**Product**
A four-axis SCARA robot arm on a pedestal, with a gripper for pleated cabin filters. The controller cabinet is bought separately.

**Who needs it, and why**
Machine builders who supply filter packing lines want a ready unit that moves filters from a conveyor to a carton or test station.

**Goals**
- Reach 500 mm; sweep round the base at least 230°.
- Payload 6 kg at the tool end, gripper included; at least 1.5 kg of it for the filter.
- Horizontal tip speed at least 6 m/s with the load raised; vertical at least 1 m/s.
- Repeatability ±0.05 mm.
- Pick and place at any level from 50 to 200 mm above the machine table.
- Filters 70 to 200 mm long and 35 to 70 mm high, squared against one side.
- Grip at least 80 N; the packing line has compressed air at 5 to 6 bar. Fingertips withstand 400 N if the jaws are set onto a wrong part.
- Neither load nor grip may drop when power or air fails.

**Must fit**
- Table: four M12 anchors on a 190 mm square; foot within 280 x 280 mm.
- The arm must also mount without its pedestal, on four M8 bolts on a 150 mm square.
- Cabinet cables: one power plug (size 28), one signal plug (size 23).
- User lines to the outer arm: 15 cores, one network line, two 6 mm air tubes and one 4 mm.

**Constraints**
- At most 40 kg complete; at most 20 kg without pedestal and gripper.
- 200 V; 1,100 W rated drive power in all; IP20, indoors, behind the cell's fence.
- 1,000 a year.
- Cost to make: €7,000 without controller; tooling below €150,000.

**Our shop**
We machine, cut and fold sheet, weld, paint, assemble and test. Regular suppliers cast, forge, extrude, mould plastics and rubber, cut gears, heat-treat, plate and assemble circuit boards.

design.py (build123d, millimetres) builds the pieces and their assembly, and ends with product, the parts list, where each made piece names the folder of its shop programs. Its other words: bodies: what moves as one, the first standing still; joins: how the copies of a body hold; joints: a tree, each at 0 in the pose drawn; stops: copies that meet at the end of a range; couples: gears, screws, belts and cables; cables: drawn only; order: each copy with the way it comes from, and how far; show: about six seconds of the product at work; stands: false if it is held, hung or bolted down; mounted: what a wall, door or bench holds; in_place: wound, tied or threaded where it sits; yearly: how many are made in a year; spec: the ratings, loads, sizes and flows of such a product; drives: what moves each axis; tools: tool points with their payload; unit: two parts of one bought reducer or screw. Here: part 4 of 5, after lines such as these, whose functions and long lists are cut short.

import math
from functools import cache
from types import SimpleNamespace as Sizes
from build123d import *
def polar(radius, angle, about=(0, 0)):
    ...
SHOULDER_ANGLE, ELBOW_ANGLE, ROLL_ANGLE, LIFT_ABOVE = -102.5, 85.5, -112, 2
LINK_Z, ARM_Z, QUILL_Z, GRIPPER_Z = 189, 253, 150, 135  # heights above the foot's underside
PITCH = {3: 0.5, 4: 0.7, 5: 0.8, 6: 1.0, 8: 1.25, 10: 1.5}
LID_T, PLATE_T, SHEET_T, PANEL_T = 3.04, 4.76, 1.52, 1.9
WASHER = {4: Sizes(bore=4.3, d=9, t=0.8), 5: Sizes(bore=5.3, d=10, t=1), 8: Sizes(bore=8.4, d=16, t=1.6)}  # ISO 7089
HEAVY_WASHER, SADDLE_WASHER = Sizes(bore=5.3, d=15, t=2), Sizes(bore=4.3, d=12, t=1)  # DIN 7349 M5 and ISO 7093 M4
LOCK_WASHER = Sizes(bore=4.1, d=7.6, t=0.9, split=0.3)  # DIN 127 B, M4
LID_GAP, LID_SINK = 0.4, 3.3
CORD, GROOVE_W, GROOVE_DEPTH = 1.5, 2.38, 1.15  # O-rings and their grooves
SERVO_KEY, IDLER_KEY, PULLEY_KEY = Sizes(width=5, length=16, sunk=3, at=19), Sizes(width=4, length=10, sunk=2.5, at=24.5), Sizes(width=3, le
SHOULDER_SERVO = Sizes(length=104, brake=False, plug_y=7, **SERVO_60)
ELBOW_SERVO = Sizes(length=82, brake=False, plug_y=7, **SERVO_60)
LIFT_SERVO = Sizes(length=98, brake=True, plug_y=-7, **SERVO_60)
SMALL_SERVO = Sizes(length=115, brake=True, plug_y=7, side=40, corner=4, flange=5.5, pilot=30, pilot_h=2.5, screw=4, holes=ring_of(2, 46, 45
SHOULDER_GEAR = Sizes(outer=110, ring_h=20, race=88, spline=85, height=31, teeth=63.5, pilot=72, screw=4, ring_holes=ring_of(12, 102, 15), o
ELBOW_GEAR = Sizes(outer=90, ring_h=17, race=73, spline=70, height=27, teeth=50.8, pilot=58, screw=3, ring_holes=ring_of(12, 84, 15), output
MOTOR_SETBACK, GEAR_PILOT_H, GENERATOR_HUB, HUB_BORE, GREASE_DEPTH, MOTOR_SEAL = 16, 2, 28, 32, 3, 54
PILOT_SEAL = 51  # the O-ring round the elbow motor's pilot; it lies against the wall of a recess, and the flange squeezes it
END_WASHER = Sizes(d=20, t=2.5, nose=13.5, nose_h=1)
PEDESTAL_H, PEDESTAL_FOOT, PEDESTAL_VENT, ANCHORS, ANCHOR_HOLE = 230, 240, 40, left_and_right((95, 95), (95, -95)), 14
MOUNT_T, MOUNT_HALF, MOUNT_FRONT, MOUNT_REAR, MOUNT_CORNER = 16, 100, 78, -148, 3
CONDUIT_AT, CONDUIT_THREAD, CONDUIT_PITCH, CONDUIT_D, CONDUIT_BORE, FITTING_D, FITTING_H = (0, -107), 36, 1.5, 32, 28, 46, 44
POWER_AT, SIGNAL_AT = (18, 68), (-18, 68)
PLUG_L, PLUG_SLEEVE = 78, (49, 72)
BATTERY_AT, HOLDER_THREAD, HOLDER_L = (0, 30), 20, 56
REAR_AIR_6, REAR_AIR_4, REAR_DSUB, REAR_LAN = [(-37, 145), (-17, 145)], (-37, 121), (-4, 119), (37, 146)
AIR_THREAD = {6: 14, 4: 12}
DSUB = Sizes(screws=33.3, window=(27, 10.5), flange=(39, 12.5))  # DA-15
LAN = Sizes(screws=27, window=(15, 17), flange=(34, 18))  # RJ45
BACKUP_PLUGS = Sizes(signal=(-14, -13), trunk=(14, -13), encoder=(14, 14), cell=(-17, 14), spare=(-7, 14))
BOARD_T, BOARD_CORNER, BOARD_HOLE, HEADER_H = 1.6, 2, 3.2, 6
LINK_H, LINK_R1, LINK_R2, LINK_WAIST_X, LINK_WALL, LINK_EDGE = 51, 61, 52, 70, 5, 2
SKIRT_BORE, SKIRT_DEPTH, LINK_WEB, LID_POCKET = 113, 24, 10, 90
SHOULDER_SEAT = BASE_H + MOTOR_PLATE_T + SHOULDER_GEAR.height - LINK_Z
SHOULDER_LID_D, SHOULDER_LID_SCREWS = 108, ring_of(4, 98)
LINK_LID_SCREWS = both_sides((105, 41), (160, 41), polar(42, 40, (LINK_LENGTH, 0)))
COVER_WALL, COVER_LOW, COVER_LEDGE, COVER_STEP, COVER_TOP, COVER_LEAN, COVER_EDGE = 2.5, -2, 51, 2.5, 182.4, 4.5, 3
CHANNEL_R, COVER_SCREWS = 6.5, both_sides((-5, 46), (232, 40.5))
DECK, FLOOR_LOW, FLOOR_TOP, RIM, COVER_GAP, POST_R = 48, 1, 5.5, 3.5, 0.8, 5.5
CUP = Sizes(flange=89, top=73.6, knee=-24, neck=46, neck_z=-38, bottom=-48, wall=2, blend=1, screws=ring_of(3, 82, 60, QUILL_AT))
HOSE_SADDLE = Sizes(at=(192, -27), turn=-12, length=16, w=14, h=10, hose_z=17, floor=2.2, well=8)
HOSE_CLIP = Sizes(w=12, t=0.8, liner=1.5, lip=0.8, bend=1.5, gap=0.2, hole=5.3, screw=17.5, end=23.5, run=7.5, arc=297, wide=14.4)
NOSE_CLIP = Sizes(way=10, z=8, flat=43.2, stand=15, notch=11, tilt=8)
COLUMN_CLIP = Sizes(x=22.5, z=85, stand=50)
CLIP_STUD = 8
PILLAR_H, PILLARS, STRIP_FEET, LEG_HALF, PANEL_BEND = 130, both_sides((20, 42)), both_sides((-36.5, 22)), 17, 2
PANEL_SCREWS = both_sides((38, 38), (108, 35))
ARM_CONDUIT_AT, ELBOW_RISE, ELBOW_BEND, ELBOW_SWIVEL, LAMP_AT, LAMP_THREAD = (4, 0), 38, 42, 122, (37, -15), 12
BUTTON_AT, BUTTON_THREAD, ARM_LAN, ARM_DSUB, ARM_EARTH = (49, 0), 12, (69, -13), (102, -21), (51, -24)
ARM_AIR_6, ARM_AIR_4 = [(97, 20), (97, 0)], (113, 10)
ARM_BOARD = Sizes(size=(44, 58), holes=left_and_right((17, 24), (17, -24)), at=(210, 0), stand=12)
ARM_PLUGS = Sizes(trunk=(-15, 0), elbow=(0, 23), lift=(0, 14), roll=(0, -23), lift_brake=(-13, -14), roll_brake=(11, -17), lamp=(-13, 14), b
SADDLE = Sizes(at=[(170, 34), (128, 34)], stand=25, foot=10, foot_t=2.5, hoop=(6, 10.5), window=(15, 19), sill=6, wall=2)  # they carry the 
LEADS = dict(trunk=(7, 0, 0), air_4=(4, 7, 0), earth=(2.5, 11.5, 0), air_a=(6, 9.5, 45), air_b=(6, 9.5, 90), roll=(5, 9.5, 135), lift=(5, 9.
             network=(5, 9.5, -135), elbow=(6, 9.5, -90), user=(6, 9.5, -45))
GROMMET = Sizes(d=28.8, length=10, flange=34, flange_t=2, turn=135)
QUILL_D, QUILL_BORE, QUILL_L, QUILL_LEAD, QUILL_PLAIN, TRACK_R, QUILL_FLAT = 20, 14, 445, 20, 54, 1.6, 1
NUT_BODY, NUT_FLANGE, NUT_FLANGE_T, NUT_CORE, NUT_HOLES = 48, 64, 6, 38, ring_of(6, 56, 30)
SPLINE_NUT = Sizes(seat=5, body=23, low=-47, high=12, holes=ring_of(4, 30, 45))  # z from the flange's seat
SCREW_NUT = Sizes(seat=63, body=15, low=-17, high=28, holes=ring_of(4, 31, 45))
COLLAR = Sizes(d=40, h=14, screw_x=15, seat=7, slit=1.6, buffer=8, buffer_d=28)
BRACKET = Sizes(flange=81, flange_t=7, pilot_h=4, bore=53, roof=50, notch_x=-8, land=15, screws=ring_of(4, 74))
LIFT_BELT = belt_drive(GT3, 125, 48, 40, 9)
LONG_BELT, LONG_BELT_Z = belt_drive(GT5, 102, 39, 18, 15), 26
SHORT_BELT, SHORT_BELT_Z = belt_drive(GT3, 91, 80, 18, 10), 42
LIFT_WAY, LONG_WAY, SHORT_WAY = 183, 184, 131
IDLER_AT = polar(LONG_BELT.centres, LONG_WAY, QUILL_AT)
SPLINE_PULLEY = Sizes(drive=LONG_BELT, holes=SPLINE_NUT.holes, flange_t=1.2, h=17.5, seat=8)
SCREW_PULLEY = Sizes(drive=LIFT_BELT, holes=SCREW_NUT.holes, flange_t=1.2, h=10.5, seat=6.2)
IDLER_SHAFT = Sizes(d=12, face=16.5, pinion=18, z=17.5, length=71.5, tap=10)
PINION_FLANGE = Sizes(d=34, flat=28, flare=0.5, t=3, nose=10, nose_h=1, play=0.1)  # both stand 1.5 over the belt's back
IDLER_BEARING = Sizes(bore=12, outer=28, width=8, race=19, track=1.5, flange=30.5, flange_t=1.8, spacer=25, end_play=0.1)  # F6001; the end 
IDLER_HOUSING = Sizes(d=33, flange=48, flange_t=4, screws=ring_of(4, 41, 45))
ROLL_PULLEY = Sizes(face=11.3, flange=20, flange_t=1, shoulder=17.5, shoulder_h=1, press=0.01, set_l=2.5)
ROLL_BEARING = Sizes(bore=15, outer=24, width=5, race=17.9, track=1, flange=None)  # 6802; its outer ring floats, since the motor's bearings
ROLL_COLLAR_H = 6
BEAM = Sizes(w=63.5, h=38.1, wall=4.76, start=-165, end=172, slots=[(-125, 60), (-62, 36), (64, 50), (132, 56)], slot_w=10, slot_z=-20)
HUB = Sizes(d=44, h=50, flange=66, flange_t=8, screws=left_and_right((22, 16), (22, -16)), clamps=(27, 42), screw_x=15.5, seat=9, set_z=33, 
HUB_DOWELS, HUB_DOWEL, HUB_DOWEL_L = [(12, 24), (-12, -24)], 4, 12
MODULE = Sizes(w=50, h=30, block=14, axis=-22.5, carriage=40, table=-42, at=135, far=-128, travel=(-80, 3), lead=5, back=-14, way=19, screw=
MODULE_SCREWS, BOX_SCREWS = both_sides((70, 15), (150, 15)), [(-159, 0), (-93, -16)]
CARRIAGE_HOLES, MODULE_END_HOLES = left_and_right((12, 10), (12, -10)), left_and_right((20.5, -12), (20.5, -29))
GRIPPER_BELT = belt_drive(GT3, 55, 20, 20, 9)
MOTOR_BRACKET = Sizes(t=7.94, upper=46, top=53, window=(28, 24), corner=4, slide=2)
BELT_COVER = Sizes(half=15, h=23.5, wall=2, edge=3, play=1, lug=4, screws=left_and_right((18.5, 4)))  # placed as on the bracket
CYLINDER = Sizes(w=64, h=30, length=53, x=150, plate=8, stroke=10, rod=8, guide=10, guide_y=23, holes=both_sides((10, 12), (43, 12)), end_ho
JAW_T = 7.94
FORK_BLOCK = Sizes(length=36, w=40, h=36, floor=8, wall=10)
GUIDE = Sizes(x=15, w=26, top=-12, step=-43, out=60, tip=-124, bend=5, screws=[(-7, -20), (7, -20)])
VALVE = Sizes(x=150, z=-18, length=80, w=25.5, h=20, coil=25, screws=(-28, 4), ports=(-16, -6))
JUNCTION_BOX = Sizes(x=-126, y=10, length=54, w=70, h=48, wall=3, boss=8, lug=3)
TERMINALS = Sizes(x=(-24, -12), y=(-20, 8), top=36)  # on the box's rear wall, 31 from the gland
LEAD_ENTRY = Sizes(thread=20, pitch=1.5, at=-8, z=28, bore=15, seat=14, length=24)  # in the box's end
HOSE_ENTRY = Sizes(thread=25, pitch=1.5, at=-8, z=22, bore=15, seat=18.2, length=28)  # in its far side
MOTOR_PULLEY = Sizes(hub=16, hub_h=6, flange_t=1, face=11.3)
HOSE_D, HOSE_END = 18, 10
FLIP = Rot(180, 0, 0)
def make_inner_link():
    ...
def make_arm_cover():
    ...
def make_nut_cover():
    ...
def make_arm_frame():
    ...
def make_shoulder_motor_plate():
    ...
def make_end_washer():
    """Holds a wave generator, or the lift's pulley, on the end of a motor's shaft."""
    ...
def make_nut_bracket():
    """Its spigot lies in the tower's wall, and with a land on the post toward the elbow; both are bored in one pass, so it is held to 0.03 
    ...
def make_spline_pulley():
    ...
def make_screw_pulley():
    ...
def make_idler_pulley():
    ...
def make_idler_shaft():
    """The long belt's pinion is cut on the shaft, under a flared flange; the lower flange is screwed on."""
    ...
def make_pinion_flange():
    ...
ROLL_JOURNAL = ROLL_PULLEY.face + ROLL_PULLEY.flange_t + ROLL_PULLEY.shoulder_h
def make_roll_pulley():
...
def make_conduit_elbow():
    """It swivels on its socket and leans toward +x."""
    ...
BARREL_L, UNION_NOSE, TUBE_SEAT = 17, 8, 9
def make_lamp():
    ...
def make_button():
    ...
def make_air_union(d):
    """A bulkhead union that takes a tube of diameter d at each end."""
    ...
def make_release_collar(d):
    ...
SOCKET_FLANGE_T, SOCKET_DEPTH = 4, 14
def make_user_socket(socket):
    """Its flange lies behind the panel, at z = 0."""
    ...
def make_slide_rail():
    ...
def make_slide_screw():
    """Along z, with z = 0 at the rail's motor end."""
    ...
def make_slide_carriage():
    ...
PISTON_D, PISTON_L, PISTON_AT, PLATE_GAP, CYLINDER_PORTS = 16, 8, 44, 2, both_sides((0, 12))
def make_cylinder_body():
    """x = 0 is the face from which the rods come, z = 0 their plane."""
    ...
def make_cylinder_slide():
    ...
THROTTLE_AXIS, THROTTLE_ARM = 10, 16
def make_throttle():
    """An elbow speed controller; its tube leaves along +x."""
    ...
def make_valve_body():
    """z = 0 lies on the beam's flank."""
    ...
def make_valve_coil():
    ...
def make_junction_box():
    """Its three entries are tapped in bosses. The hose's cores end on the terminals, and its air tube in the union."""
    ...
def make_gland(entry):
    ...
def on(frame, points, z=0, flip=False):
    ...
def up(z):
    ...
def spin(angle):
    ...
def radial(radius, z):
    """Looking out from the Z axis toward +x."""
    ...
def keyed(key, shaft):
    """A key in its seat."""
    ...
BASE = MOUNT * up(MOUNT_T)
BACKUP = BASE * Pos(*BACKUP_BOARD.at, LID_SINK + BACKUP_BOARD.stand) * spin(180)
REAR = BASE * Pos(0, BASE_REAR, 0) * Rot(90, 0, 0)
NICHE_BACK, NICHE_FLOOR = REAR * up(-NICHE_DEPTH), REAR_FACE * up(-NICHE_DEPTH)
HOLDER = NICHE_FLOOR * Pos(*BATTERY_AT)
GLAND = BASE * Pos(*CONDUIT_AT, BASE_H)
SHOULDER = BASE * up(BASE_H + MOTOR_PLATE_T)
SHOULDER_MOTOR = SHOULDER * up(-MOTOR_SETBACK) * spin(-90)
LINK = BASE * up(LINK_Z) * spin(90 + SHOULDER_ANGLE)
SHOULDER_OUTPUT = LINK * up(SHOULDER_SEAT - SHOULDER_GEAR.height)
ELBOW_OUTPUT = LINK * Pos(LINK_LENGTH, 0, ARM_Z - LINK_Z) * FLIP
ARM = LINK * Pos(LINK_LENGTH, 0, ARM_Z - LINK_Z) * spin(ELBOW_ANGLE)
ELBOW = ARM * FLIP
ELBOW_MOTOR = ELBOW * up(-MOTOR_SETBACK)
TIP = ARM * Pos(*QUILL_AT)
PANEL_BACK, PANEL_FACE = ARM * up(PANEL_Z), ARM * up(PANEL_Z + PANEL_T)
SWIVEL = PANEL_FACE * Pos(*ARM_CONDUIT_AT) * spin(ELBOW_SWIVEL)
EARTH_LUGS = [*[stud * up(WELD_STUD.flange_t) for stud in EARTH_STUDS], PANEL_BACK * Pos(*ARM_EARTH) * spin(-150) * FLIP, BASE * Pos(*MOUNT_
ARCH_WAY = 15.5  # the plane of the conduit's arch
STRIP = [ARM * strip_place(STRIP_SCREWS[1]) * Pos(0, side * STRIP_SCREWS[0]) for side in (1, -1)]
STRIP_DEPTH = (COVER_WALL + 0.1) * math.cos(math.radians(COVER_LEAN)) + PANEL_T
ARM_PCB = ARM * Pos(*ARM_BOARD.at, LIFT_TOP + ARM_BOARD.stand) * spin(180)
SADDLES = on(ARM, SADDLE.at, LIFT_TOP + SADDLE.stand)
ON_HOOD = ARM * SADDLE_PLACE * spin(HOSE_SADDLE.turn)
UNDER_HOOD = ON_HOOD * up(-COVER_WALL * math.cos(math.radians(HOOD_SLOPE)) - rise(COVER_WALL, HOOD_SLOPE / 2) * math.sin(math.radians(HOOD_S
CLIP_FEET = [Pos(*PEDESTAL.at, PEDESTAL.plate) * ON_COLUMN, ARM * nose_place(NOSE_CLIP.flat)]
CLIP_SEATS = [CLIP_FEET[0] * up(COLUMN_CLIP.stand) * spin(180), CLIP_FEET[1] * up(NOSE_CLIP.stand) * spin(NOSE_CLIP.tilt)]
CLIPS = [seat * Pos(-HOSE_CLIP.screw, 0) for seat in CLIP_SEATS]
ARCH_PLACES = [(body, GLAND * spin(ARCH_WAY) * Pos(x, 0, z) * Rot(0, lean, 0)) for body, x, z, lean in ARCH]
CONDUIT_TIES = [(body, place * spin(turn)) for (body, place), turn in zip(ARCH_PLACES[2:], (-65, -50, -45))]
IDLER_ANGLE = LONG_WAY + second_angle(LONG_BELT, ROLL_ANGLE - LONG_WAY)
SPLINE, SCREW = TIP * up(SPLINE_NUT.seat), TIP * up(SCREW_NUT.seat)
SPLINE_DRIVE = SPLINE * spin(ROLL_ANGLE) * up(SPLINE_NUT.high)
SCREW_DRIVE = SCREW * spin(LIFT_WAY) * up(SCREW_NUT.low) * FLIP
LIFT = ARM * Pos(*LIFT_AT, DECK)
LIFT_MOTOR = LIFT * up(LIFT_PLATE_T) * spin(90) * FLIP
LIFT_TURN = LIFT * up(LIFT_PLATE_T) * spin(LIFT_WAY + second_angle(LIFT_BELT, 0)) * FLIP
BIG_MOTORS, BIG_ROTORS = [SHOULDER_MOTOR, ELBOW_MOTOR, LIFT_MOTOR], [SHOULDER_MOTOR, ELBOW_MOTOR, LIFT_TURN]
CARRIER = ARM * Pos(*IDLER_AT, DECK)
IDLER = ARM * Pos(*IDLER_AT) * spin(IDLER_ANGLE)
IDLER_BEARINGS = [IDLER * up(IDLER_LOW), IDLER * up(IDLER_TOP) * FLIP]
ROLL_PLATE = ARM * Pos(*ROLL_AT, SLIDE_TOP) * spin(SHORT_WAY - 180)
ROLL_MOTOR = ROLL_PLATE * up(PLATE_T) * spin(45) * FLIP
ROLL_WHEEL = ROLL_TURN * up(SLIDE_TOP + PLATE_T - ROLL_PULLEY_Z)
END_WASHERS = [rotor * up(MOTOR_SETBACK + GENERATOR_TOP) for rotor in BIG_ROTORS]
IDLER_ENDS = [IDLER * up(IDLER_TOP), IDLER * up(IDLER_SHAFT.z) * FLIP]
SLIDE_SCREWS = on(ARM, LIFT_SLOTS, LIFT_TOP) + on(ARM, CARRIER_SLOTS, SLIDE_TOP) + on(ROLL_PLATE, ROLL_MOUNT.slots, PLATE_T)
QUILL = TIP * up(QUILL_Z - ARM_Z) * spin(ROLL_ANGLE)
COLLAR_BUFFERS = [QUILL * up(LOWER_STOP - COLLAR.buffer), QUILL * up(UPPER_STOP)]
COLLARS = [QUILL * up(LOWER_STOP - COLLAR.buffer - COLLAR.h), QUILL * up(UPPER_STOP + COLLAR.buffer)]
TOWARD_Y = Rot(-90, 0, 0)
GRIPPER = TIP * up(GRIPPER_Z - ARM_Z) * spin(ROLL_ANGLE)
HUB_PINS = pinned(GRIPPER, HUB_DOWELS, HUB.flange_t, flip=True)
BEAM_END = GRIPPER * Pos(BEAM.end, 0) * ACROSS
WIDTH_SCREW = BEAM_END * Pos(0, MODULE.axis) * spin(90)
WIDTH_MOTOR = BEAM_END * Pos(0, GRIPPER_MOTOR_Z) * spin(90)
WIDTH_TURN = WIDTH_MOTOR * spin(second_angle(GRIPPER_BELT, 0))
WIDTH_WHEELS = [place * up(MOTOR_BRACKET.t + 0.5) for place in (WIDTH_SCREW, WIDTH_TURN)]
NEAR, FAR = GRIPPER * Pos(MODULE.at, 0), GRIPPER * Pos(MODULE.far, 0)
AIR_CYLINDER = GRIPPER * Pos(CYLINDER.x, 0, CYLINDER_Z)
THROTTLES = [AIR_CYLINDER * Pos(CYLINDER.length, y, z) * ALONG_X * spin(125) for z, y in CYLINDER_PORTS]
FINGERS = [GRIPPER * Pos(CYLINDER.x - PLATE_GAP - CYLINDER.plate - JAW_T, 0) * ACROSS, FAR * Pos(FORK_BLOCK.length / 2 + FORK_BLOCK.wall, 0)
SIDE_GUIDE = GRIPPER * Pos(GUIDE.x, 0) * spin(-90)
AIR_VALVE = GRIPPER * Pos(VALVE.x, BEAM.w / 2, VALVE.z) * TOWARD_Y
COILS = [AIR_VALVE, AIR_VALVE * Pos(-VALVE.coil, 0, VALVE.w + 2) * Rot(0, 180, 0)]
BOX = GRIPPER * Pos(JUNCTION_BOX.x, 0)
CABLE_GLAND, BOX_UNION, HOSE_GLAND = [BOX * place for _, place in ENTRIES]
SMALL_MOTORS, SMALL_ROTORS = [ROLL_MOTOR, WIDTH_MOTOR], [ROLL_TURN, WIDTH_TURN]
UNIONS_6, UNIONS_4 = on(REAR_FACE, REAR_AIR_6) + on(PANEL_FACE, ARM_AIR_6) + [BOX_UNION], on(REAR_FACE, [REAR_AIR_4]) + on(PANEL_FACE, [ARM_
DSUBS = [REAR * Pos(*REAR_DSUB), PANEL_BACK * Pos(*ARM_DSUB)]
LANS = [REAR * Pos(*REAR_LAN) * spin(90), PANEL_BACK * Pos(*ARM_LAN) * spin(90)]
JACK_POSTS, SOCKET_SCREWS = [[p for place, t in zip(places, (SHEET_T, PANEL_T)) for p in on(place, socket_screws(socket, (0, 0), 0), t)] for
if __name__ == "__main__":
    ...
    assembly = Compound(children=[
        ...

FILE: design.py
        *[p * up(RING_T + LOCK_WASHER.t) * make_nut(4, 7, 3.2) for p in EARTH_LUGS[:4]],  # Earth nut
        *[p * make_air_union(6) for p in UNIONS_6],  # Air union 6
        *[p * make_release_collar(6) for p in UNIONS_6],  # Air union 6 collar
        *[p * make_air_union(4) for p in UNIONS_4],  # Air union 4
        *[p * make_release_collar(4) for p in UNIONS_4],  # Air union 4 collar

        *[p * make_nut(AIR_THREAD[6], 16, 3) for p in on(REAR, REAR_AIR_6, flip=True) + on(PANEL_BACK, ARM_AIR_6, flip=True)],  # Panel nut M14
        *[p * make_nut(AIR_THREAD[4], 14, 3) for p in on(REAR, [REAR_AIR_4], flip=True) + on(PANEL_BACK, [ARM_AIR_4, LAMP_AT, BUTTON_AT], flip=True)],  # Panel nut M12
        *[p * make_user_socket(DSUB) for p in DSUBS],  # User socket
        *[p * make_user_socket(LAN) for p in LANS],  # Network socket
        *[p * make_button_screw(3, 6) for p in SOCKET_SCREWS],  # Socket screw
        *[p * make_jack_post() for p in JACK_POSTS],  # Jack post
        ARM * make_user_panel(),  # User panel-1
        *[p * make_clinch_nut() for p in on(PANEL_BACK, PANEL_SCREWS, flip=True) + [s * up(-STRIP_DEPTH) * FLIP for s in STRIP]],  # Clinch nut
        PANEL_FACE * Pos(*LAMP_AT) * make_lamp(),  # Lamp-1
        PANEL_FACE * Pos(*BUTTON_AT) * make_button(),  # Brake release button-1
        SWIVEL * make_conduit_socket(),  # Conduit socket-1
        SWIVEL * make_conduit_elbow(),  # Conduit elbow-1
        PANEL_BACK * Pos(*ARM_CONDUIT_AT) * FLIP * make_nut(CONDUIT_THREAD, 44, 6),  # Conduit locknut-1
        *[p * make_standoff(4, PILLAR_H) for p in on(ARM, PILLARS, DECK)],  # Panel pillar
        *[p * make_button_screw(4, 8) for p in on(PANEL_FACE, PILLARS) + on(ARM, STRIP_FEET, DECK + PANEL_T)],  # Panel screw
        # Shoulder
        SHOULDER * make_shoulder_motor_plate(),  # Shoulder motor plate-1
        SHOULDER_MOTOR * make_servo_case(SHOULDER_SERVO),  # Shoulder motor-1
        SHOULDER_MOTOR * make_servo_rotor(SHOULDER_SERVO),  # Shoulder motor rotor-1
        *[p * make_cap_screw(5, 16) for motor in BIG_MOTORS for p in on(motor, SHOULDER_SERVO.holes, -SHOULDER_SERVO.flange, flip=True)],  # Motor screw M5
        *[p * keyed(SERVO_KEY, SHOULDER_SERVO.shaft) * make_key(SERVO_KEY) for p in BIG_ROTORS],  # Motor key
        *[p * make_end_washer() for p in END_WASHERS],  # End washer
        *[p * up(END_WASHER.t) * make_cap_screw(5, 12) for p in END_WASHERS],  # End screw
        SHOULDER_MOTOR * up(MOTOR_SETBACK) * make_wave_generator(SHOULDER_GEAR),  # Shoulder wave generator-1
        SHOULDER * make_flexspline(SHOULDER_GEAR),  # Shoulder flexspline-1
        SHOULDER_OUTPUT * make_circular_spline(SHOULDER_GEAR),  # Shoulder circular spline-1
        SHOULDER_MOTOR * up(GROOVE_DEPTH - CORD / 2) * make_o_ring(MOTOR_SEAL),  # O-ring 54-1
        SHOULDER * up(CORD / 2 - GROOVE_DEPTH) * make_o_ring(SHOULDER_GEAR.ring_seal),  # O-ring 84-1
        SHOULDER_OUTPUT * up(SHOULDER_GEAR.height + GROOVE_DEPTH - CORD / 2) * make_o_ring(SHOULDER_GEAR.output_seal),  # O-ring 66-1
        *[p * make_cap_screw(4, 40) for p in on(SHOULDER, SHOULDER_GEAR.ring_holes, SHOULDER_GEAR.ring_h)],  # Shoulder ring screw
        *[p * make_cap_screw(4, 35) for p in on(LINK, SHOULDER_GEAR.output_holes, SHOULDER_SEAT + LINK_WEB)],  # Shoulder output screw
        # Inner link
        LINK * make_inner_link(),  # Inner link-1
        LINK * up(LINK_H - LID_SINK) * make_shoulder_lid(),  # Shoulder lid-1
        *[p * make_sunk_screw(3, 8) for p in on(LINK, SHOULDER_LID_SCREWS, LINK_H - LID_SINK + LID_T)],  # Shoulder lid screw
        LINK * up(LID_SINK - LID_T) * make_link_lid(),  # Link lid-1
        *[p * make_sunk_screw(3, 8) for p in on(LINK, LINK_LID_SCREWS, LID_SINK - LID_T, flip=True)],  # Link lid screw
        # Elbow
        ELBOW_MOTOR * make_servo_case(ELBOW_SERVO),  # Elbow motor-1
        ELBOW_MOTOR * make_servo_rotor(ELBOW_SERVO),  # Elbow motor rotor-1
        ELBOW * make_wave_generator(ELBOW_GEAR),  # Elbow wave generator-1
        ELBOW * make_flexspline(ELBOW_GEAR),  # Elbow flexspline-1
        ELBOW_OUTPUT * make_circular_spline(ELBOW_GEAR),  # Elbow circular spline-1
        ELBOW_MOTOR * up(GROOVE_DEPTH - CORD / 2) * make_o_ring(PILOT_SEAL),  # O-ring 51-1
        ELBOW * up(CORD / 2 - GROOVE_DEPTH) * make_o_ring(ELBOW_GEAR.ring_seal),  # O-ring 70-1
        ELBOW_OUTPUT * up(ELBOW_GEAR.height + GROOVE_DEPTH - CORD / 2) * make_o_ring(ELBOW_GEAR.output_seal),  # O-ring 53-1
        ARM * up(LINK_Z + LINK_H - ARM_Z) * make_dust_seal(),  # Elbow dust seal-1
        *[p * make_cap_screw(3, 25) for p in on(ELBOW, ELBOW_GEAR.ring_holes, ELBOW_GEAR.ring_h)],  # Elbow ring screw
        *[p * make_cap_screw(3, 30) for p in on(ELBOW_OUTPUT, ELBOW_GEAR.output_holes, ELBOW_GEAR.height + LINK_WEB)],  # Elbow output screw
        # Outer arm
        ARM * make_arm_frame(),  # Arm frame-1
        ARM * make_arm_cover(),  # Arm cover-1
        *[p * make_button_screw(4, 10) for p in on(ARM, COVER_SCREWS, COVER_LEDGE)],  # Cover screw
        *[p * make_button_screw(4, 8) for p in on(ARM, PANEL_SCREWS, COVER_TOP) + STRIP],  # Cover panel screw
        TIP * make_nut_cover(),  # Nut cover-1
        *[p * make_button_screw(3, 8) for p in on(ARM, CUP.screws, FLOOR_LOW - CUP.wall, flip=True)],  # Nut cover screw
        ARM_PCB * make_arm_board(),  # Arm board-1
        *[p * make_standoff(3, ARM_BOARD.stand) for p in on(ARM_PCB, ARM_BOARD.holes, -ARM_BOARD.stand)],  # Board pillar
        *[p * up(-SADDLE.stand) * make_standoff(4, SADDLE.stand) for p in SADDLES],  # Lift pillar
        *[p * make_wire_saddle() for p in SADDLES],  # Wire saddle
        *[p * up(SADDLE.foot_t) * make_button_screw(4, 8) for p in SADDLES],  # Saddle screw
        # The hose's fixings
        ON_HOOD * make_hose_saddle(),  # Hose saddle-1
        ON_HOOD * make_hose_tie(),  # Hose tie-1
        ON_HOOD * up(HOSE_SADDLE.floor) * make_button_screw(4, 12),  # Hose saddle screw-1
        UNDER_HOOD * make_washer(SADDLE_WASHER),  # Hose saddle washer-1
        UNDER_HOOD * up(SADDLE_WASHER.t) * make_locknut(),  # Hose saddle nut-1
        *[p * make_conduit_tie() for _, p in CONDUIT_TIES],  # Conduit tie
        CLIP_FEET[0] * make_standoff(5, COLUMN_CLIP.stand, CLIP_STUD),  # Column standoff-1
        CLIP_FEET[1] * make_standoff(5, NOSE_CLIP.stand, CLIP_STUD),  # Nose standoff-1
        *[p * make_clip_band() for p in CLIPS],  # Hose clip
        *[p * make_clip_liner() for p in CLIPS],  # Hose clip liner
        *[p * up(CLIP_LEGS) * make_washer(WASHER[5]) for p in CLIP_SEATS],  # Clip washer
        *[p * up(CLIP_LEGS + WASHER[5].t) * make_button_screw(5, 8) for p in CLIP_SEATS],  # Clip screw
        # Screw-spline unit
        QUILL * make_quill(),  # Screw-spline shaft-1
        SPLINE * make_nut_flange(SPLINE_NUT),  # Spline nut bearing-1
        SPLINE * spin(ROLL_ANGLE) * make_nut_core(SPLINE_NUT, True),  # Spline nut-1
        SCREW * make_nut_flange(SCREW_NUT),  # Screw nut bearing-1
        SCREW * spin(LIFT_WAY) * make_nut_core(SCREW_NUT, False),  # Screw nut-1
        *[p * make_cap_screw(4, 16) for p in on(SPLINE, NUT_HOLES, NUT_FLANGE_T)],  # Spline flange screw
        *[p * make_cap_screw(4, 12) for p in on(SCREW, NUT_HOLES, NUT_FLANGE_T)],  # Screw flange screw
        TIP * up(DECK) * make_nut_bracket(),  # Nut bracket-1
        *[p * make_cap_screw(4, 16) for p in on(TIP, BRACKET.screws, DECK + BRACKET.flange_t)],  # Bracket screw
        SPLINE_DRIVE * make_spline_pulley(),  # Spline pulley-1
        SCREW_DRIVE * make_screw_pulley(),  # Screw pulley-1
        *[p * make_cap_screw(4, 16) for place, wheel in ((SPLINE_DRIVE, SPLINE_PULLEY), (SCREW_DRIVE, SCREW_PULLEY)) for p in on(place, wheel.holes, wheel.seat)],  # Pulley screw
        *[p * make_stop_collar() for p in COLLARS],  # Stop collar
        *[p * Pos(COLLAR.screw_x, COLLAR.seat, COLLAR.h / 2) * TOWARD_Y * make_cap_screw(4, 16) for p in COLLARS],  # Collar screw
        *[p * make_collar_buffer() for p in COLLAR_BUFFERS],  # Collar buffer
        SCREW * up(SCREW_NUT.high) * make_nut_buffer(),  # Nut buffer-1
        # Lift and roll drives
        *[p * make_servo_case(SMALL_SERVO) for p in SMALL_MOTORS],  # Servo motor
        *[p * make_servo_rotor(SMALL_SERVO) for p in SMALL_ROTORS],  # Servo motor rotor
        *[p * make_cap_screw(4, 10) for motor in SMALL_MOTORS for p in on(motor, SMALL_SERVO.holes, -SMALL_SERVO.flange, flip=True)],  # Motor screw M4
        LIFT * make_lift_motor_plate(),  # Lift motor plate-1
        LIFT_MOTOR * make_servo_case(LIFT_SERVO),  # Lift motor-1
        LIFT_TURN * make_servo_rotor(LIFT_SERVO),  # Lift motor rotor-1
        LIFT_TURN * make_lift_pulley(),  # Lift pulley-1
        TIP * up(LIFT_BELT_Z) * spin(LIFT_WAY) * make_belt(LIFT_BELT, 0),  # Lift belt-1
        CARRIER * make_roll_carrier(),  # Roll carrier-1
        CARRIER * up(PLATE_T) * make_idler_housing(),  # Idler housing-1
        *[p * make_cap_screw(4, 8) for p in on(CARRIER, IDLER_HOUSING.screws, PLATE_T + IDLER_HOUSING.flange_t)],  # Idler housing screw
        *[p * make_bearing_outer_ring(IDLER_BEARING) for p in IDLER_BEARINGS],  # Idler bearing outer ring
        *[p * make_bearing_inner_ring(IDLER_BEARING) for p in IDLER_BEARINGS],  # Idler bearing inner ring
        IDLER * up(IDLER_LOW + IDLER_BEARING.width) * make_bearing_spacer(),  # Bearing spacer-1
        IDLER * up(IDLER_SHAFT.z) * make_idler_shaft(),  # Idler shaft-1
        IDLER * up(IDLER_SHAFT.z) * keyed(IDLER_KEY, IDLER_SHAFT.d) * make_key(IDLER_KEY),  # Idler key-1
        IDLER_ENDS[0] * make_washer(HEAVY_WASHER),  # Idler washer-1
        IDLER_ENDS[1] * make_pinion_flange(),  # Pinion flange-1
        *[p * up(washer.t) * make_cap_screw(5, 10) for p, washer in zip(IDLER_ENDS, (HEAVY_WASHER, PINION_FLANGE))],  # Idler screw
        IDLER * up(IDLER_SHAFT.z + IDLER_SHAFT.pinion) * make_idler_pulley(),  # Idler pulley-1
        ROLL_PLATE * make_roll_motor_mount(),  # Roll motor mount-1
        ROLL_WHEEL * make_roll_pulley(),  # Roll pulley-1
        ROLL_WHEEL * spin(180) * radial(SMALL_SERVO.shaft / 2 + ROLL_PULLEY.set_l, ROLL_PULLEY.face / 2) * make_set_screw(3, ROLL_PULLEY.set_l),  # Roll pulley screw-1
        ROLL_WHEEL * up(-ROLL_COLLAR_H) * make_roll_collar(),  # Roll collar-1
        ROLL_WHEEL * spin(180) * radial(SMALL_SERVO.shaft / 2 + 4, -ROLL_COLLAR_H / 2) * make_set_screw(3, 4),  # Pulley set screw-1
        ROLL_WHEEL * up(ROLL_JOURNAL) * make_bearing_outer_ring(ROLL_BEARING),  # Roll bearing outer ring-1
        ROLL_WHEEL * up(ROLL_JOURNAL) * make_bearing_inner_ring(ROLL_BEARING),  # Roll bearing inner ring-1
        *[p * keyed(PULLEY_KEY, SMALL_SERVO.shaft) * make_key(PULLEY_KEY) for p in (SMALL_ROTORS[0], WIDTH_SCREW, WIDTH_TURN)],  # Pulley key
        *[p * spin(90) * radial(SMALL_SERVO.shaft / 2 + 4, MOTOR_PULLEY.hub_h / 2) * make_set_screw(3, 4) for p in WIDTH_WHEELS],  # Pulley set screw
        TIP * up(LONG_BELT_Z) * spin(LONG_WAY) * make_belt(LONG_BELT, ROLL_ANGLE - LONG_WAY),  # Long roll belt-1
        ARM * Pos(*IDLER_AT, SHORT_BELT_Z) * spin(SHORT_WAY) * make_belt(SHORT_BELT, IDLER_ANGLE - SHORT_WAY),  # Short roll belt-1
        *[p * make_washer(WASHER[4]) for p in SLIDE_SCREWS],  # Slide washer
        *[p * up(WASHER[4].t) * make_cap_screw(4, 16) for p in SLIDE_SCREWS[:4]],  # Lift plate screw
        *[p * up(WASHER[4].t) * make_cap_screw(4, 12) for p in SLIDE_SCREWS[4:-2]],  # Slide screw
        *[p * up(WASHER[4].t) * make_cap_screw(4, 10) for p in SLIDE_SCREWS[-2:]],  # Roll plate screw
        # Gripper
        GRIPPER * make_gripper_hub(),  # Gripper hub-1
        *[GRIPPER * Pos(HUB.screw_x, HUB.seat, z) * TOWARD_Y * make_cap_screw(5, 20) for z in HUB.clamps],  # Hub clamp screw
        GRIPPER * Pos(0, QUILL_D / 2 - QUILL_FLAT + 12, HUB.set_z) * TOWARD_Y * make_set_screw(5, 12),  # Hub set screw-1
        *[p * make_cap_screw(5, 20) for p in on(GRIPPER, HUB.screws, HUB.flange_t)],  # Hub flange screw
        HUB_PINS[0] * make_dowel(HUB_DOWEL, HUB_DOWEL_L),  # Hub dowel-1
        HUB_PINS[1] * make_diamond_pin(HUB_DOWEL, HUB_DOWEL_L, HUB.flange_t),  # Hub diamond pin-1
        GRIPPER * make_gripper_beam(),  # Gripper beam-1
        GRIPPER * make_slide_rail(),  # Width slide rail-1
        WIDTH_SCREW * make_slide_screw(),  # Width slide screw-1
        *[p * make_slide_carriage() for p in (NEAR, FAR)],  # Width slide carriage
        *[p * make_cap_screw(4, 12) for p in on(GRIPPER, MODULE_SCREWS)],  # Rail screw
        BEAM_END * make_gripper_motor_bracket(),  # Gripper motor bracket-1
        *[p * make_washer(WASHER[4]) for p in on(BEAM_END, MODULE_END_HOLES, MOTOR_BRACKET.t)],  # Slide washer
        *[p * make_cap_screw(4, 16) for p in on(BEAM_END, MODULE_END_HOLES, MOTOR_BRACKET.t + WASHER[4].t)],  # Motor bracket screw
        *[p * make_motor_pulley(GRIPPER_BELT.first) for p in WIDTH_WHEELS],  # Width pulley
        WIDTH_WHEELS[0] * up(PULLEY_MIDDLE) * make_belt(GRIPPER_BELT, 0),  # Width belt-1
        BEAM_END * up(MOTOR_BRACKET.t) * make_belt_cover(),  # Belt cover-1
        *[p * make_button_screw(3, 8) for p in on(BEAM_END, BELT_COVER.screws, MOTOR_BRACKET.t + BELT_COVER.wall)],  # Belt cover screw
        NEAR * up(MODULE.table - JAW_T) * make_cylinder_plate(),  # Cylinder plate-1
        *[p * make_sunk_screw(4, 16) for p in on(NEAR, CARRIAGE_HOLES, MODULE.table - JAW_T, flip=True)],  # Cylinder plate screw
        AIR_CYLINDER * make_cylinder_body(),  # Grip cylinder-1
        AIR_CYLINDER * make_cylinder_slide(),  # Grip cylinder slide-1
        *[p * make_cap_screw(4, 40) for p in on(AIR_CYLINDER, CYLINDER.holes, -CYLINDER.h / 2, flip=True)],  # Cylinder screw
        *[p * make_throttle() for p in THROTTLES],  # Throttle
        FAR * up(MODULE.table) * make_finger_block(),  # Finger block-1
        *[p * make_cap_screw(4, 16) for p in on(FAR, CARRIAGE_HOLES, MODULE.table - FORK_BLOCK.floor, flip=True)],  # Block screw
        *[p * make_gripper_finger() for p in FINGERS],  # Gripper finger
        *[p * make_cap_screw(4, 16) for p in on(FINGERS[0], FORK_HOLES, flip=True) + on(FINGERS[1], FORK_HOLES, JAW_T)],  # Finger screw
        SIDE_GUIDE * make_side_guide(),  # Side guide-1
        *[SIDE_GUIDE * Pos(BEAM.w / 2 + PLATE_T, y, z) * ALONG_X * make_button_screw(4, 10) for y, z in GUIDE.screws],  # Guide screw, thread lock
        AIR_VALVE * make_valve_body(),  # Valve-1
        *[p * make_valve_coil() for p in COILS],  # Valve coil
        *[p * make_cap_screw(3, 30) for p in on(AIR_VALVE, [(x, 0) for x in VALVE.screws], VALVE.w)],  # Valve screw
        BOX * make_junction_box(),  # Junction box-1
        *[p * make_cap_screw(4, 16) for p in on(GRIPPER, BOX_SCREWS, JUNCTION_BOX.lug)],  # Box screw
        HOSE_GLAND * make_gland(HOSE_ENTRY),  # Hose gland-1
        CABLE_GLAND * make_gland(LEAD_ENTRY),  # Cable gland-1
    ])


# ---------------------------------------------------------------- Cables and tubes


def point(frame, *xyz):
    return [round(v, 3) for v in (frame * Pos(*xyz)).position]


def way(frame, *xyz):
    return [round(v, 6) for v in ((frame * Pos(*xyz)).position - frame.position).normalized()]


X, Y, Z, MX, MY, MZ = (1, 0, 0), (0, 1, 0), (0, 0, 1), (-1, 0, 0), (0, -1, 0), (0, 0, -1)


def via(body, frame, *stations):
    """Points of a cable in a frame: x, y, z and, where it matters, the way in which it runs."""
    return [[body, point(frame, *s[:3]), way(frame, *s[3]) if len(s) > 3 else None] for s in stations]


def cable(d, finish, *runs):
    stations = [station for run in runs for station in run]
    for before, here, after in zip(stations, stations[1:], stations[2:]):
        a, b, c = (Vector(*s[1]) for s in (before, here, after))
        here[2] = here[2] or [round(v, 4) for v in ((b - a).normalized() * (c - b).length + (c - b).normalized() * (b - a).length).normalized()]
    return {"d": d, "finish": finish, "through": stations}


def arch(a=0, b=0, seated=False):
    """From the base's gland over to the arm's elbow: the conduit, which is seated in both, or a lead that lies so far off its middle."""
    plane, mouth, grommet = GLAND * spin(ARCH_WAY), SWIVEL * KNEE, -FITTING_THREAD_L - GROMMET.flange_t
    run = via("base", plane, (a, b, FITTING_H - CONDUIT_SEAT if seated else grommet, Z))
    for body, place in ARCH_PLACES:
        run += via(body, place, (a, b, 0, Z))
    run += via("arm", mouth, (a, -b, MOUTH_L, MZ), (a, -b, MOUTH_L - MOUTH_SEAT if seated else KNEE_RUN, MZ))
    return run if seated else run + via("arm", SWIVEL, (a, -b, ELBOW_RISE - KNEE_RUN, MZ), (a, -b, grommet, MZ))


def lead(name, finish, in_base, *in_arm):
    d, radius, angle = LEADS[name]
    return cable(d, finish, in_base, arch(*polar(radius, angle + GROMMET.turn - ARCH_WAY)), *in_arm)


def saddled(name, toward_tip):
    """Through both wire saddles."""
    y, z = SADDLED[name]
    ends = [station for saddle in SADDLES[::-1] for x in SADDLE.hoop for station in via("arm", saddle, (x, y, z, X if toward_tip else MX))]
    return [ends[0], ends[-1]] if toward_tip else [ends[-1], ends[0]]


def into_plug(body, motor, servo, which, side):
    """The end of a motor's power (0), encoder (1) or brake (2) cable, on the plug's face that looks toward side."""
    x, y, z = servo_plugs(servo)[which]
    half = (servo.plug / 2, PLUG_W / 3, PLUG_W / 2)
    return via(body, motor, (*[v + s * h for v, s, h in zip((x + (side == MZ), y, z), side, half)], tuple(-s for s in side)))


def header(body, frame, plug, leaves):
    return via(body, frame, (*plug, BOARD_T + HEADER_H, Z if leaves else MZ))


def from_power_socket(dx, dz, *stations):
    return via("base", NICHE_FLOOR, (POWER_AT[0] + dx, POWER_AT[1] + dz, -BARREL_L, MZ)) + via("base", BASE, *stations)


def from_rear(centre, depth, *stations):
    return via("base", REAR, (*centre, -depth, MZ)) + via("base", BASE, *stations)


def into_terminal(body, terminal):
    return via(body, terminal, (16, 0, 2, MX))


def into_panel(centre, depth):
    return via("arm", PANEL_BACK, (*centre, -depth, Z))


BLACK, GREY, AIR, EARTH = "black rubber", "grey plastic", "#2f7fd6 plastic", "#c9cf2a plastic"
FLOOR = -PEDESTAL_H - MOUNT_T
UNION_END = BARREL_L - PANEL_T - 4
SADDLED = dict(trunk=(-3.5, 20), elbow=(-5, 13), button=(-5, 8), lamp=(0, 8), roll=(4.5, 21), roll_brake=(4.5, 15))  # across and up in the saddles' hoops
GRIPPER_LEADS = dict(power=(-4.2, -1.2), encoder=(0, -4.9), brake=(1, -1), shut=(4.3, -3.2), open=(5.3, 0.6))  # in the junction box's gland


def from_box(name, *stations):
    x, y = GRIPPER_LEADS[name]
    return via("shaft", CABLE_GLAND, (x, y, TERMINALS.x[1] - JUNCTION_BOX.length / 2, Z), (x, y, LEAD_ENTRY.length, Z)) + via("shaft", GRIPPER, *stations)

def through_clip(body, clip, toward):
    return via(body, clip, *[(0, toward * end * HOSE_CLIP.wide / 2, CLIP_AXIS, (0, toward, 0)) for end in (-1, 1)])


def from_hose(x, y):
    return via("shaft", HOSE_GLAND, (x, y, HOSE_END, MZ), (x, y, -JUNCTION_BOX.boss, MZ))


def into_coil(coil):
    return via("shaft", coil, (VALVE.length / 2 - VALVE.coil / 2, -VALVE.h / 2 - 12, VALVE.w / 2, Y))


# Each lead in the base has a service loop: the connector plate can be drawn 120 back and the bottom plate let 40 down with all of them plugged
CABLES = [
    # Conduit, hose, and the cables from the cabinet
    cable(CONDUIT_D, "black plastic", arch(seated=True)),  # corrugated, drawn smooth
    # The hose: clip, conduit ties, saddle, clip. It passes the upper stop collar 18 off, and behind the gripper it hangs in a loop that gives the lift its whole stroke
    cable(HOSE_D, BLACK, via("base", BASE, (60, -330, FLOOR + HOSE_D / 2, Y), (48, -222, FLOOR + HOSE_D / 2, Y), (42, -160, -213)), through_clip("base", CLIPS[0], -1),
          via("base", BASE, (4, -162, -54), (-53, -183, 15), (-66, -185, 174), (-50, -179, 284), (-66, -165, 355)), *[via(body, tie, (HOSE_BESIDE, 0, 0, Z)) for body, tie in CONDUIT_TIES],
          via("arm", ARM, (-13, -38, 251), (46, -43, 220), (126, -24, 202)), via("arm", ON_HOOD, *[(x * HOSE_SADDLE.length / 2, 0, HOSE_SADDLE.hose_z, X) for x in (-1, 1)]),
          via("arm", ARM, (269, -47, 125), (335, -31, 75)), through_clip("arm", CLIPS[1], -1),
          via("spline nut", GRIPPER, (63, 77, -13, (4, 1, -6)), (64, 144, -103, (-3, 4, -2))), via("shaft", GRIPPER, (-122, 195, -14, (-2, -2, 1))), via("shaft", HOSE_GLAND, (0, 0, HOSE_ENTRY.length, MZ), (0, 0, HOSE_END, MZ))),
    *[cable(d, BLACK, via("base", NICHE_FLOOR, (x, z, PLUG_L, Z)), via("base", BASE, (x, -188, 56), (x, -200, 26, MZ), (x / 2, -184, -60), (x, -200, -180), (x, -300, FLOOR + d / 2, MY)))
      for d, (x, z) in ((12, POWER_AT), (11, SIGNAL_AT))],
    cable(3, EARTH, via("base", EARTH_LUGS[0], (16, 0, 2, X)), via("base", BASE, (82, -146, 18), (95, -156, -4), (98, -152, -30), (100, -150, -150), (102, -200, FLOOR + 1.5, MY))),
    cable(3, EARTH, via("base", EARTH_LUGS[4], (16, 0, 2, X)), via("base", BASE, (88, -152, 0), (89, -163, -16), (92, -161, -36), (113, -144, -53), (116, -150, -150), (110, -200, FLOOR + 1.5, MY))),
    # Motor power and earth
    cable(6, BLACK, from_power_socket(-3, -6, (5, -26, 51), (10, -10, 47), (42, 4, 56), (52, -18, 86)), into_plug("base", SHOULDER_MOTOR, SHOULDER_SERVO, 0, Y)),
    lead("elbow", BLACK, from_power_socket(-4, 5, (26, -40, 85), (40, -42, 104), (44, -59, 117), (36, -84, 125)), via("arm", ARM, (22, -2, 123)), into_plug("arm", ELBOW_MOTOR, ELBOW_SERVO, 0, MZ)),
    lead("lift", BLACK, from_power_socket(4, 6, (46, -35, 100), (39, -69, 130), (11, -100, 137)), via("arm", ARM, (19, 4, 122), (58, -1, 112), (96, 21, 116)), into_plug("arm", LIFT_MOTOR, LIFT_SERVO, 0, MY)),
    lead("roll", BLACK, from_power_socket(7, -1, (24, -27, 97), (34, -61, 124), (21, -102, 125)), via("arm", ARM, (16, -17, 133), (44, -13, 135)), into_plug("arm", ROLL_MOTOR, SMALL_SERVO, 0, Y)),
    cable(2.5, EARTH, from_power_socket(4, -8, (36, -36, 59), (54, -52, 61)), into_terminal("base", EARTH_LUGS[1])),
    lead("earth", EARTH, via("base", EARTH_LUGS[2], (16, 0, 2, X)) + via("base", BASE, (-45, -53, 78), (-21, -37, 116), (-6, -64, 141)), via("arm", ARM, (23, -15, 152), (21, -33, 161)), into_terminal("arm", EARTH_LUGS[3])),
    # Signals and brakes
    cable(7, GREY, via("base", NICHE_FLOOR, (*SIGNAL_AT, -BARREL_L, MZ)), via("base", BASE, (-33, -16, 71), (-19, 30, 70), (29, 23, 74), (35, -22, 61)), header("base", BACKUP, BACKUP_PLUGS.signal, False)),
    cable(2.5, "red plastic", via("base", HOLDER, (0, 0, -HOLDER_L, MZ)), via("base", BASE, (21, -13, 40), (34, -41, 46), (32, -53, 44)), header("base", BACKUP, BACKUP_PLUGS.cell, False)),
    cable(4, GREY, header("base", BACKUP, BACKUP_PLUGS.encoder, True), via("base", BASE, (-11, -33, 45), (-19, 1, 46), (-46, -3, 75)), into_plug("base", SHOULDER_MOTOR, SHOULDER_SERVO, 1, MY)),
    lead("trunk", GREY, header("base", BACKUP, BACKUP_PLUGS.trunk, True) + via("base", BASE, (-41, -23, 78), (-33, -34, 110), (-1, -87, 130)), via("arm", ARM, (16, -10, 121), (55, -7, 104), (95, 21, 108)),
         saddled("trunk", True), via("arm", ARM, (201, 25, 104), (208, 20, 104), (217, 11, 100)), header("arm", ARM_PCB, ARM_PLUGS.trunk, False)),
    cable(4, GREY, header("arm", ARM_PCB, ARM_PLUGS.elbow, True), via("arm", ARM, (210, -14, 93), (209, -4, 101)), saddled("elbow", False), via("arm", ARM, (104, 8, 104), (65, 5, 118), (55, 4, 116)),
          into_plug("arm", ELBOW_MOTOR, ELBOW_SERVO, 1, MZ)),
    cable(4, GREY, header("arm", ARM_PCB, ARM_PLUGS.lift, True), via("arm", ARM, (198, -1, 106), (186, 18, 132)), into_plug("arm", LIFT_MOTOR, LIFT_SERVO, 1, Y)),
    cable(3, BLACK, header("arm", ARM_PCB, ARM_PLUGS.lift_brake, True), via("arm", ARM, (219, 17, 95), (211, 25, 109)), into_plug("arm", LIFT_MOTOR, LIFT_SERVO, 2, Y)),
    cable(4, GREY, header("arm", ARM_PCB, ARM_PLUGS.roll, True), via("arm", ARM, (208, 24, 86)), saddled("roll", False), via("arm", ARM, (120, 38, 108), (107, 33, 134)), into_plug("arm", ROLL_MOTOR, SMALL_SERVO, 1, X)),
    cable(3, BLACK, header("arm", ARM_PCB, ARM_PLUGS.roll_brake, True), via("arm", ARM, (194, 32, 95)), saddled("roll_brake", False), via("arm", ARM, (107, 20, 105), (105, 18, 124), (101, 25, 138)),
          into_plug("arm", ROLL_MOTOR, SMALL_SERVO, 2, X)),
    cable(3, BLACK, header("arm", ARM_PCB, ARM_PLUGS.lamp, True), via("arm", ARM, (227, 2, 98), (221, 21, 96)), saddled("lamp", False), via("arm", ARM, (103, 11, 107), (97, 7, 113), (71, -10, 128)),
          into_panel(LAMP_AT, BARREL_L - PANEL_T)),
    cable(3, BLACK, header("arm", ARM_PCB, ARM_PLUGS.button, True), via("arm", ARM, (200, -2, 93), (196, 17, 91)), saddled("button", False), via("arm", ARM, (113, 22, 90), (84, 8, 117), (71, 6, 128)),
          into_panel(BUTTON_AT, BARREL_L - PANEL_T)),
    # User lines
    lead("user", GREY, from_rear(REAR_DSUB, SOCKET_DEPTH, (15, -72, 138), (-7, -37, 159), (-46, -49, 139), (-32, -84, 127)), via("arm", ARM, (38, -3, 129), (72, -17, 128)), into_panel(ARM_DSUB, SOCKET_DEPTH)),
    lead("network", GREY, from_rear(REAR_LAN, SOCKET_DEPTH, (27, -70, 126), (45, -90, 91), (35, -122, 122)), via("arm", ARM, (13, 11, 136), (42, 3, 136)), into_panel(ARM_LAN, SOCKET_DEPTH)),
    lead("air_a", AIR, from_rear(REAR_AIR_6[0], UNION_END, (-35, -62, 143), (3, -56, 111), (9, -98, 114)), via("arm", ARM, (48, -6, 133), (76, 3, 132)), into_panel(ARM_AIR_6[0], UNION_END)),
    lead("air_b", AIR, from_rear(REAR_AIR_6[1], UNION_END, (-9, -68, 155), (20, -55, 120), (21, -103, 113)), via("arm", ARM, (28, -8, 126), (74, 0, 123)), into_panel(ARM_AIR_6[1], UNION_END)),
    lead("air_4", AIR, from_rear(REAR_AIR_4, UNION_END, (-48, -74, 109), (-1, -72, 102), (-6, -101, 137)), via("arm", ARM, (41, -12, 124), (89, -7, 125)), into_panel(ARM_AIR_4, UNION_END)),
    # Gripper
    cable(5, BLACK, from_box("power", (-43, 5, 46), (-5, 24, 61), (34, 13, 59)), into_plug("shaft", WIDTH_MOTOR, SMALL_SERVO, 0, MZ)),
    cable(4, BLACK, from_box("encoder", (-42, -3, 37), (-4, 25, 46), (25, 22, 48)), into_plug("shaft", WIDTH_MOTOR, SMALL_SERVO, 1, MZ)),
    cable(3, BLACK, from_box("brake", (-38, 5, 29), (4, 31, 43), (51, 29, 47)), into_plug("shaft", WIDTH_MOTOR, SMALL_SERVO, 2, MY)),
    cable(3, BLACK, from_box("shut", (-26, 18, 22), (26, 36, 19), (80, 48, 16), (133, 50, 19)), into_coil(COILS[0])),
    cable(3, BLACK, from_box("open", (-36, 19, 24), (5, 40, 28), (56, 40, 25)), into_coil(COILS[1])),
    # The hose's cores and its air tube, where they leave its end in the junction box
    cable(7, GREY, from_hose(-1.5, -3.5), via("shaft", BOX, (sum(TERMINALS.x) / 2 + 2, TERMINALS.y[1], HOSE_ENTRY.z + 3.5, MY))),
    cable(6, AIR, from_hose(-3.2, 2.8), via("shaft", BOX, (-5, 22, 17)), via("shaft", BOX_UNION, (0, 0, -BARREL_L, Z), (0, 0, TUBE_SEAT - BARREL_L, Z))),
    cable(6, BLACK, via("shaft", BOX_UNION, (0, 0, 0, Z), (0, 0, UNION_NOSE + 3, Z)), via("shaft", GRIPPER, (-22, 29, 16), (38, 47, 13), (90, 41, 36)), via("shaft", AIR_VALVE, (sum(VALVE.ports) / 2, -VALVE.h / 2 - 4, VALVE.w / 2, Y))),
    *[cable(4, BLACK, via("shaft", AIR_VALVE, (x, 0, VALVE.w + 3, Z)), via("shaft", GRIPPER, (170, 84 + k, -28, X)), via("near carriage", throttle, (THROTTLE_ARM - 4, 0, THROTTLE_AXIS, MX)))
      for k, x, throttle in zip((0, 8), VALVE.ports[::-1], THROTTLES)],
]


# ---------------------------------------------------------------- The product


def c(name, first=1, last=None):
    """The copies of a piece, from first to last."""
    return [f"{name}-{k}" for k in range(first, (last or first) + 1)]


def made(name, material, finish):
    return {name: {"folder": name.lower().replace(" ", "_"), "material": material, "finish": finish}}


def bought(name, what, material, finish, grams, threads=(), **more):
    return {name: {"bought": what, "material": material, "finish": finish, "grams": grams, **({"threads": list(threads)} if threads else {}), **more}}


def standard(what, *names, **more):
    return {name: {"bought": what, **more} for name in names}


def thread(d, z0, z1, centre=(0, 0), male=False, pitch=None):
    return {"male": male, "d": d, "pitch": pitch or PITCH[d], "from": [*centre, z0], "to": [*centre, z1]}


def tapped_at(d, points, z0, z1):
    return [thread(d, z0, z1, centre) for centre in points]


def along_x(d, x0, x1, points, pitch=None):
    return [{"male": False, "d": d, "pitch": pitch or PITCH[d], "from": [x0, y, z], "to": [x1, y, z]} for y, z in points]


def barrel(d, length=BARREL_L, pitch=1):
    return thread(d, 0, -length, male=True, pitch=pitch)


def servo(name, watts, size, grams, brake=""):
    what = f"AC servo motor {watts} W, 200 V, 3000 rpm (6500 at most), flange {size.side}, with keyway, shaft seal{brake} and 23-bit multi-turn absolute encoder"
    end = [thread(5, size.reach, size.reach - SHAFT_TAP)] if size.collar else []
    return {**bought(name, what, "aluminium", "black paint", 0.75 * grams), **bought(name + " rotor", what, "steel", "bright steel", 0.25 * grams, end)}


def reducer(joint, size, gear, torque, grams):
    what = f"strain wave reducer, hat unit {size} with crossed roller bearing, 50 to 1, {torque} N m"
    return {**bought(joint + " flexspline", what, "steel", "blackened steel", 0.4 * grams), **bought(joint + " wave generator", what, "steel", "bright steel", 0.2 * grams),
            **bought(joint + " circular spline", what, "steel", "blackened steel", 0.4 * grams, tapped_at(gear.screw, gear.output_holes, gear.ring_h, HAT_T + 0.5))}


def belt(name, drive, grams):
    return bought(name, f"timing belt GT3, {drive.form.pitch} mm pitch, {drive.width} wide, endless, {drive.teeth * drive.form.pitch} long", "rubber", "black rubber", grams, flexible=True)


def pulley(name, teeth):
    z, across = MOTOR_PULLEY.hub_h / 2, (SMALL_SERVO.shaft / 2, MOTOR_PULLEY.hub / 2)
    set_screw = {"male": False, "d": 3, "pitch": PITCH[3], "from": [0, across[0], z], "to": [0, across[1], z]}
    return bought(name, f"timing pulley GT, 3 mm pitch, {teeth} teeth, two flanges, bore 8 with keyway", "aluminium 7075", "aluminium", 9, [set_screw])


def parallel_key(name, key, grams):
    return bought(name, f"parallel key DIN6885 A {key.width} x {key.width} x {key.length}, steel C45", "steel C45", "bright steel", grams)


def pillar(name, d, length, grams, stud=STUD_L):
    what = f"male-female hexagon standoff M{d} x {length} + {stud}, steel"
    return bought(name, what, "steel", "zinc steel", grams, [thread(d, 0, -stud, male=True), thread(d, length, length - STANDOFF_DEPTH)])


def panel_nut(d, h, grams):
    return bought(f"Panel nut M{d}", f"panel nut M{d} x 1", "brass, nickel-plated", "nickel", grams, [thread(d, 0, h, pitch=1)])


def air_union(d):
    what = f"push-in bulkhead union, {d} mm tube, M{AIR_THREAD[d]} x 1, 10 bar"
    return {**bought(f"Air union {d}", what, "brass, nickel-plated", "nickel", 4 * d, [barrel(AIR_THREAD[d])]), **bought(f"Air union {d} collar", what, "acetal", "#1d5fc4 plastic", 0.5)}


def user_socket(name, what, socket, finish):
    return bought(name, what, "steel and PBT", finish, 10, tapped_at(3, socket_screws(socket, (0, 0), 0), 0, -SOCKET_FLANGE_T))


def round_connector(name, size, what, grams):
    return {**bought(name + " socket", f"circular push-pull panel socket, {what}", "zinc alloy", "nickel", grams, [barrel(size.thread)]),
            **bought(name + " plug", f"circular push-pull cable plug, keyed, self-latching, {what}", "PA6", "black plastic", grams + 15)}


def entry_thread(entry, place):
    return {"male": False, "d": entry.thread, "pitch": entry.pitch, "from": point(place, 0, 0, 0), "to": point(place, 0, 0, -JUNCTION_BOX.boss)}


UP, DOWN, BEHIND, AHEAD = [0, 0, 1], [0, 0, -1], [0, -1, 0], [0, 1, 0]
BEAM_WAY, BEAM_BACK, BEAM_LEFT, BEAM_RIGHT = way(GRIPPER, 1, 0, 0), way(GRIPPER, -1, 0, 0), way(GRIPPER, 0, 1, 0), way(GRIPPER, 0, -1, 0)
HOOD_OUT, HOOD_IN, NOSE_OUT = way(ON_HOOD, 0, 0, 1), way(ON_HOOD, 0, 0, -1), way(CLIP_FEET[1], 0, 0, 1)


def put(copies, direction=None, travel=40):
    copies = [copies] if isinstance(copies, str) else copies
    return {"put": copies, "from": direction, "travel": travel} if direction else {"put": copies}


def group(name, direction, travel, *steps):
    """Built aside, then put in as one; without a travel, by several moves."""
    return [{"group": name, "steps": list(steps)}, put("@" + name, direction, travel) if travel else {"put": ["@" + name], "path": direction}]


def looped(copy):
    return {"put": [copy], "in_place": "threaded"}  # an endless belt, looped slack over its pulleys


def hinge(name, parent, frame, limits=None, axis=UP, moves=None):
    return {"name": name, "type": "hinge", "on": parent, "moves": moves or name, "at": point(frame, 0, 0, 0), "axis": axis, **({"range": limits} if limits else {})}


def slide(name, parent, moves, frame, axis, limits):
    return {"name": name, "type": "slide", "on": parent, "moves": moves, "at": point(frame, 0, 0, 0), "axis": axis, "range": limits}


WHITE, CREAM, BLUE, CAST, BAR, STEEL = "#e4e3df plastic", "#dcdad0 paint", "#1c3c8c paint", "aluminium A356", "aluminium 6061-T6", "mild steel S235"
SHAFT_UNIT = f"ball screw and spline unit {QUILL_D} x {QUILL_LEAD}, {QUILL_L} long, with two rotary nuts"
SLIDE_UNIT = f"ball screw slide {MODULE.screw} x {MODULE.lead}, left and right hand, with two carriages, {BEAM.end - BEAM.start} long"
BEARING_UNIT, THIN_BEARING_UNIT = "flanged ball bearing F6001 ZZ, 12 x 28 x 8", "ball bearing 6802 ZZ, 15 x 24 x 5"
CYLINDER_UNIT = f"guided air cylinder {PISTON_D} x {CYLINDER.stroke}, double-acting, with ball bushes"
VALVE_UNIT = "bistable solenoid valve 5/2, two coils 24 V DC 2.5 W, with inlet check valve, push-in fittings and suppressor diodes"
ELBOW_UNIT = "swivel elbow fitting for corrugated conduit 32, M36 x 1.5"
HOLDER_UNIT = "panel battery holder for one AA cell, M20 x 1, with screw cap"
CLIP_UNIT = "long-legged P-clip for an 18 mm hose, rubber-lined steel band 12 wide, M5"
BRIGHT = "stainless steel"

product = {
    "name": "SCARA robot arm, 6 kg, 500 mm reach, with filter gripper",
    "yearly": 1000,
    "pieces": {
        **made("Pedestal foot", STEEL, BLUE), **made("Pedestal column", STEEL, BLUE), **made("Pedestal top", STEEL, BLUE), **made("Mounting plate", BAR, "aluminium"),
        **made("Base housing", CAST, CREAM), **made("Inner link", CAST, CREAM), **made("Arm frame", CAST, CREAM),
        **made("Arm cover", "PC-ABS", WHITE), **made("Nut cover", "PC-ABS", WHITE), **made("Belt cover", "PC-ABS", WHITE),
        **made("Bottom plate", "aluminium 5052-H32", CREAM), **made("Shoulder lid", "aluminium 5052-H32", CREAM), **made("Link lid", "aluminium 5052-H32", CREAM),
        **made("Connector plate", "stainless steel 304", "stainless steel"), **made("Connector niche", "stainless steel 304", "stainless steel"),
        **made("User panel", STEEL, "#5e5a56 paint"), **made("Lead grommet", "rubber NBR", "black rubber"), **made("Backup board", "FR4", "green plastic"), **made("Arm board", "FR4", "green plastic"),
        **made("Shoulder motor plate", BAR, "aluminium"), **made("End washer", "steel C45", "blackened steel"), **made("Nut bracket", BAR, "aluminium"),
        **made("Spline pulley", BAR, "aluminium"), **made("Screw pulley", BAR, "aluminium"), **made("Idler pulley", BAR, "aluminium"),
        **made("Idler shaft", "steel C45", "blackened steel"), **made("Idler housing", BAR, "aluminium"), **made("Stop collar", "steel C45", "blackened steel"),
        **made("Lift motor plate", BAR, "aluminium"), **made("Roll carrier", STEEL, "zinc steel"), **made("Roll motor mount", "free-cutting steel 11SMnPb30", "blackened steel"),
        **made("Roll pulley", "steel C45", "blackened steel"), **made("Pinion flange", BAR, "aluminium"),
        **made("Gripper hub", BAR, "aluminium"), **made("Gripper beam", "aluminium 6063-T6", "aluminium"), **made("Gripper motor bracket", BAR, "aluminium"), **made("Finger block", BAR, "aluminium"),
        **made("Cylinder plate", BAR, "aluminium"), **made("Gripper finger", BAR, "aluminium"), **made("Side guide", "stainless steel 304", "stainless steel"),
        # Drives
        **servo("Shoulder motor", 400, SHOULDER_SERVO, 1240), **servo("Elbow motor", 200, ELBOW_SERVO, 840),
        **servo("Lift motor", 200, LIFT_SERVO, 1250, ", spring-applied brake 1.27 N m 24 V"), **servo("Servo motor", 150, SMALL_SERVO, 750, ", spring-applied brake 0.48 N m 24 V"),
        **reducer("Shoulder", 25, SHOULDER_GEAR, 39, 1300), **reducer("Elbow", 20, ELBOW_GEAR, 25, 800),
        **bought("Screw-spline shaft", SHAFT_UNIT, "hardened steel", "#6b6052 steel", 530),
        **bought("Spline nut bearing", SHAFT_UNIT, "hardened steel", "bright steel", 210), **bought("Screw nut bearing", SHAFT_UNIT, "hardened steel", "bright steel", 170),
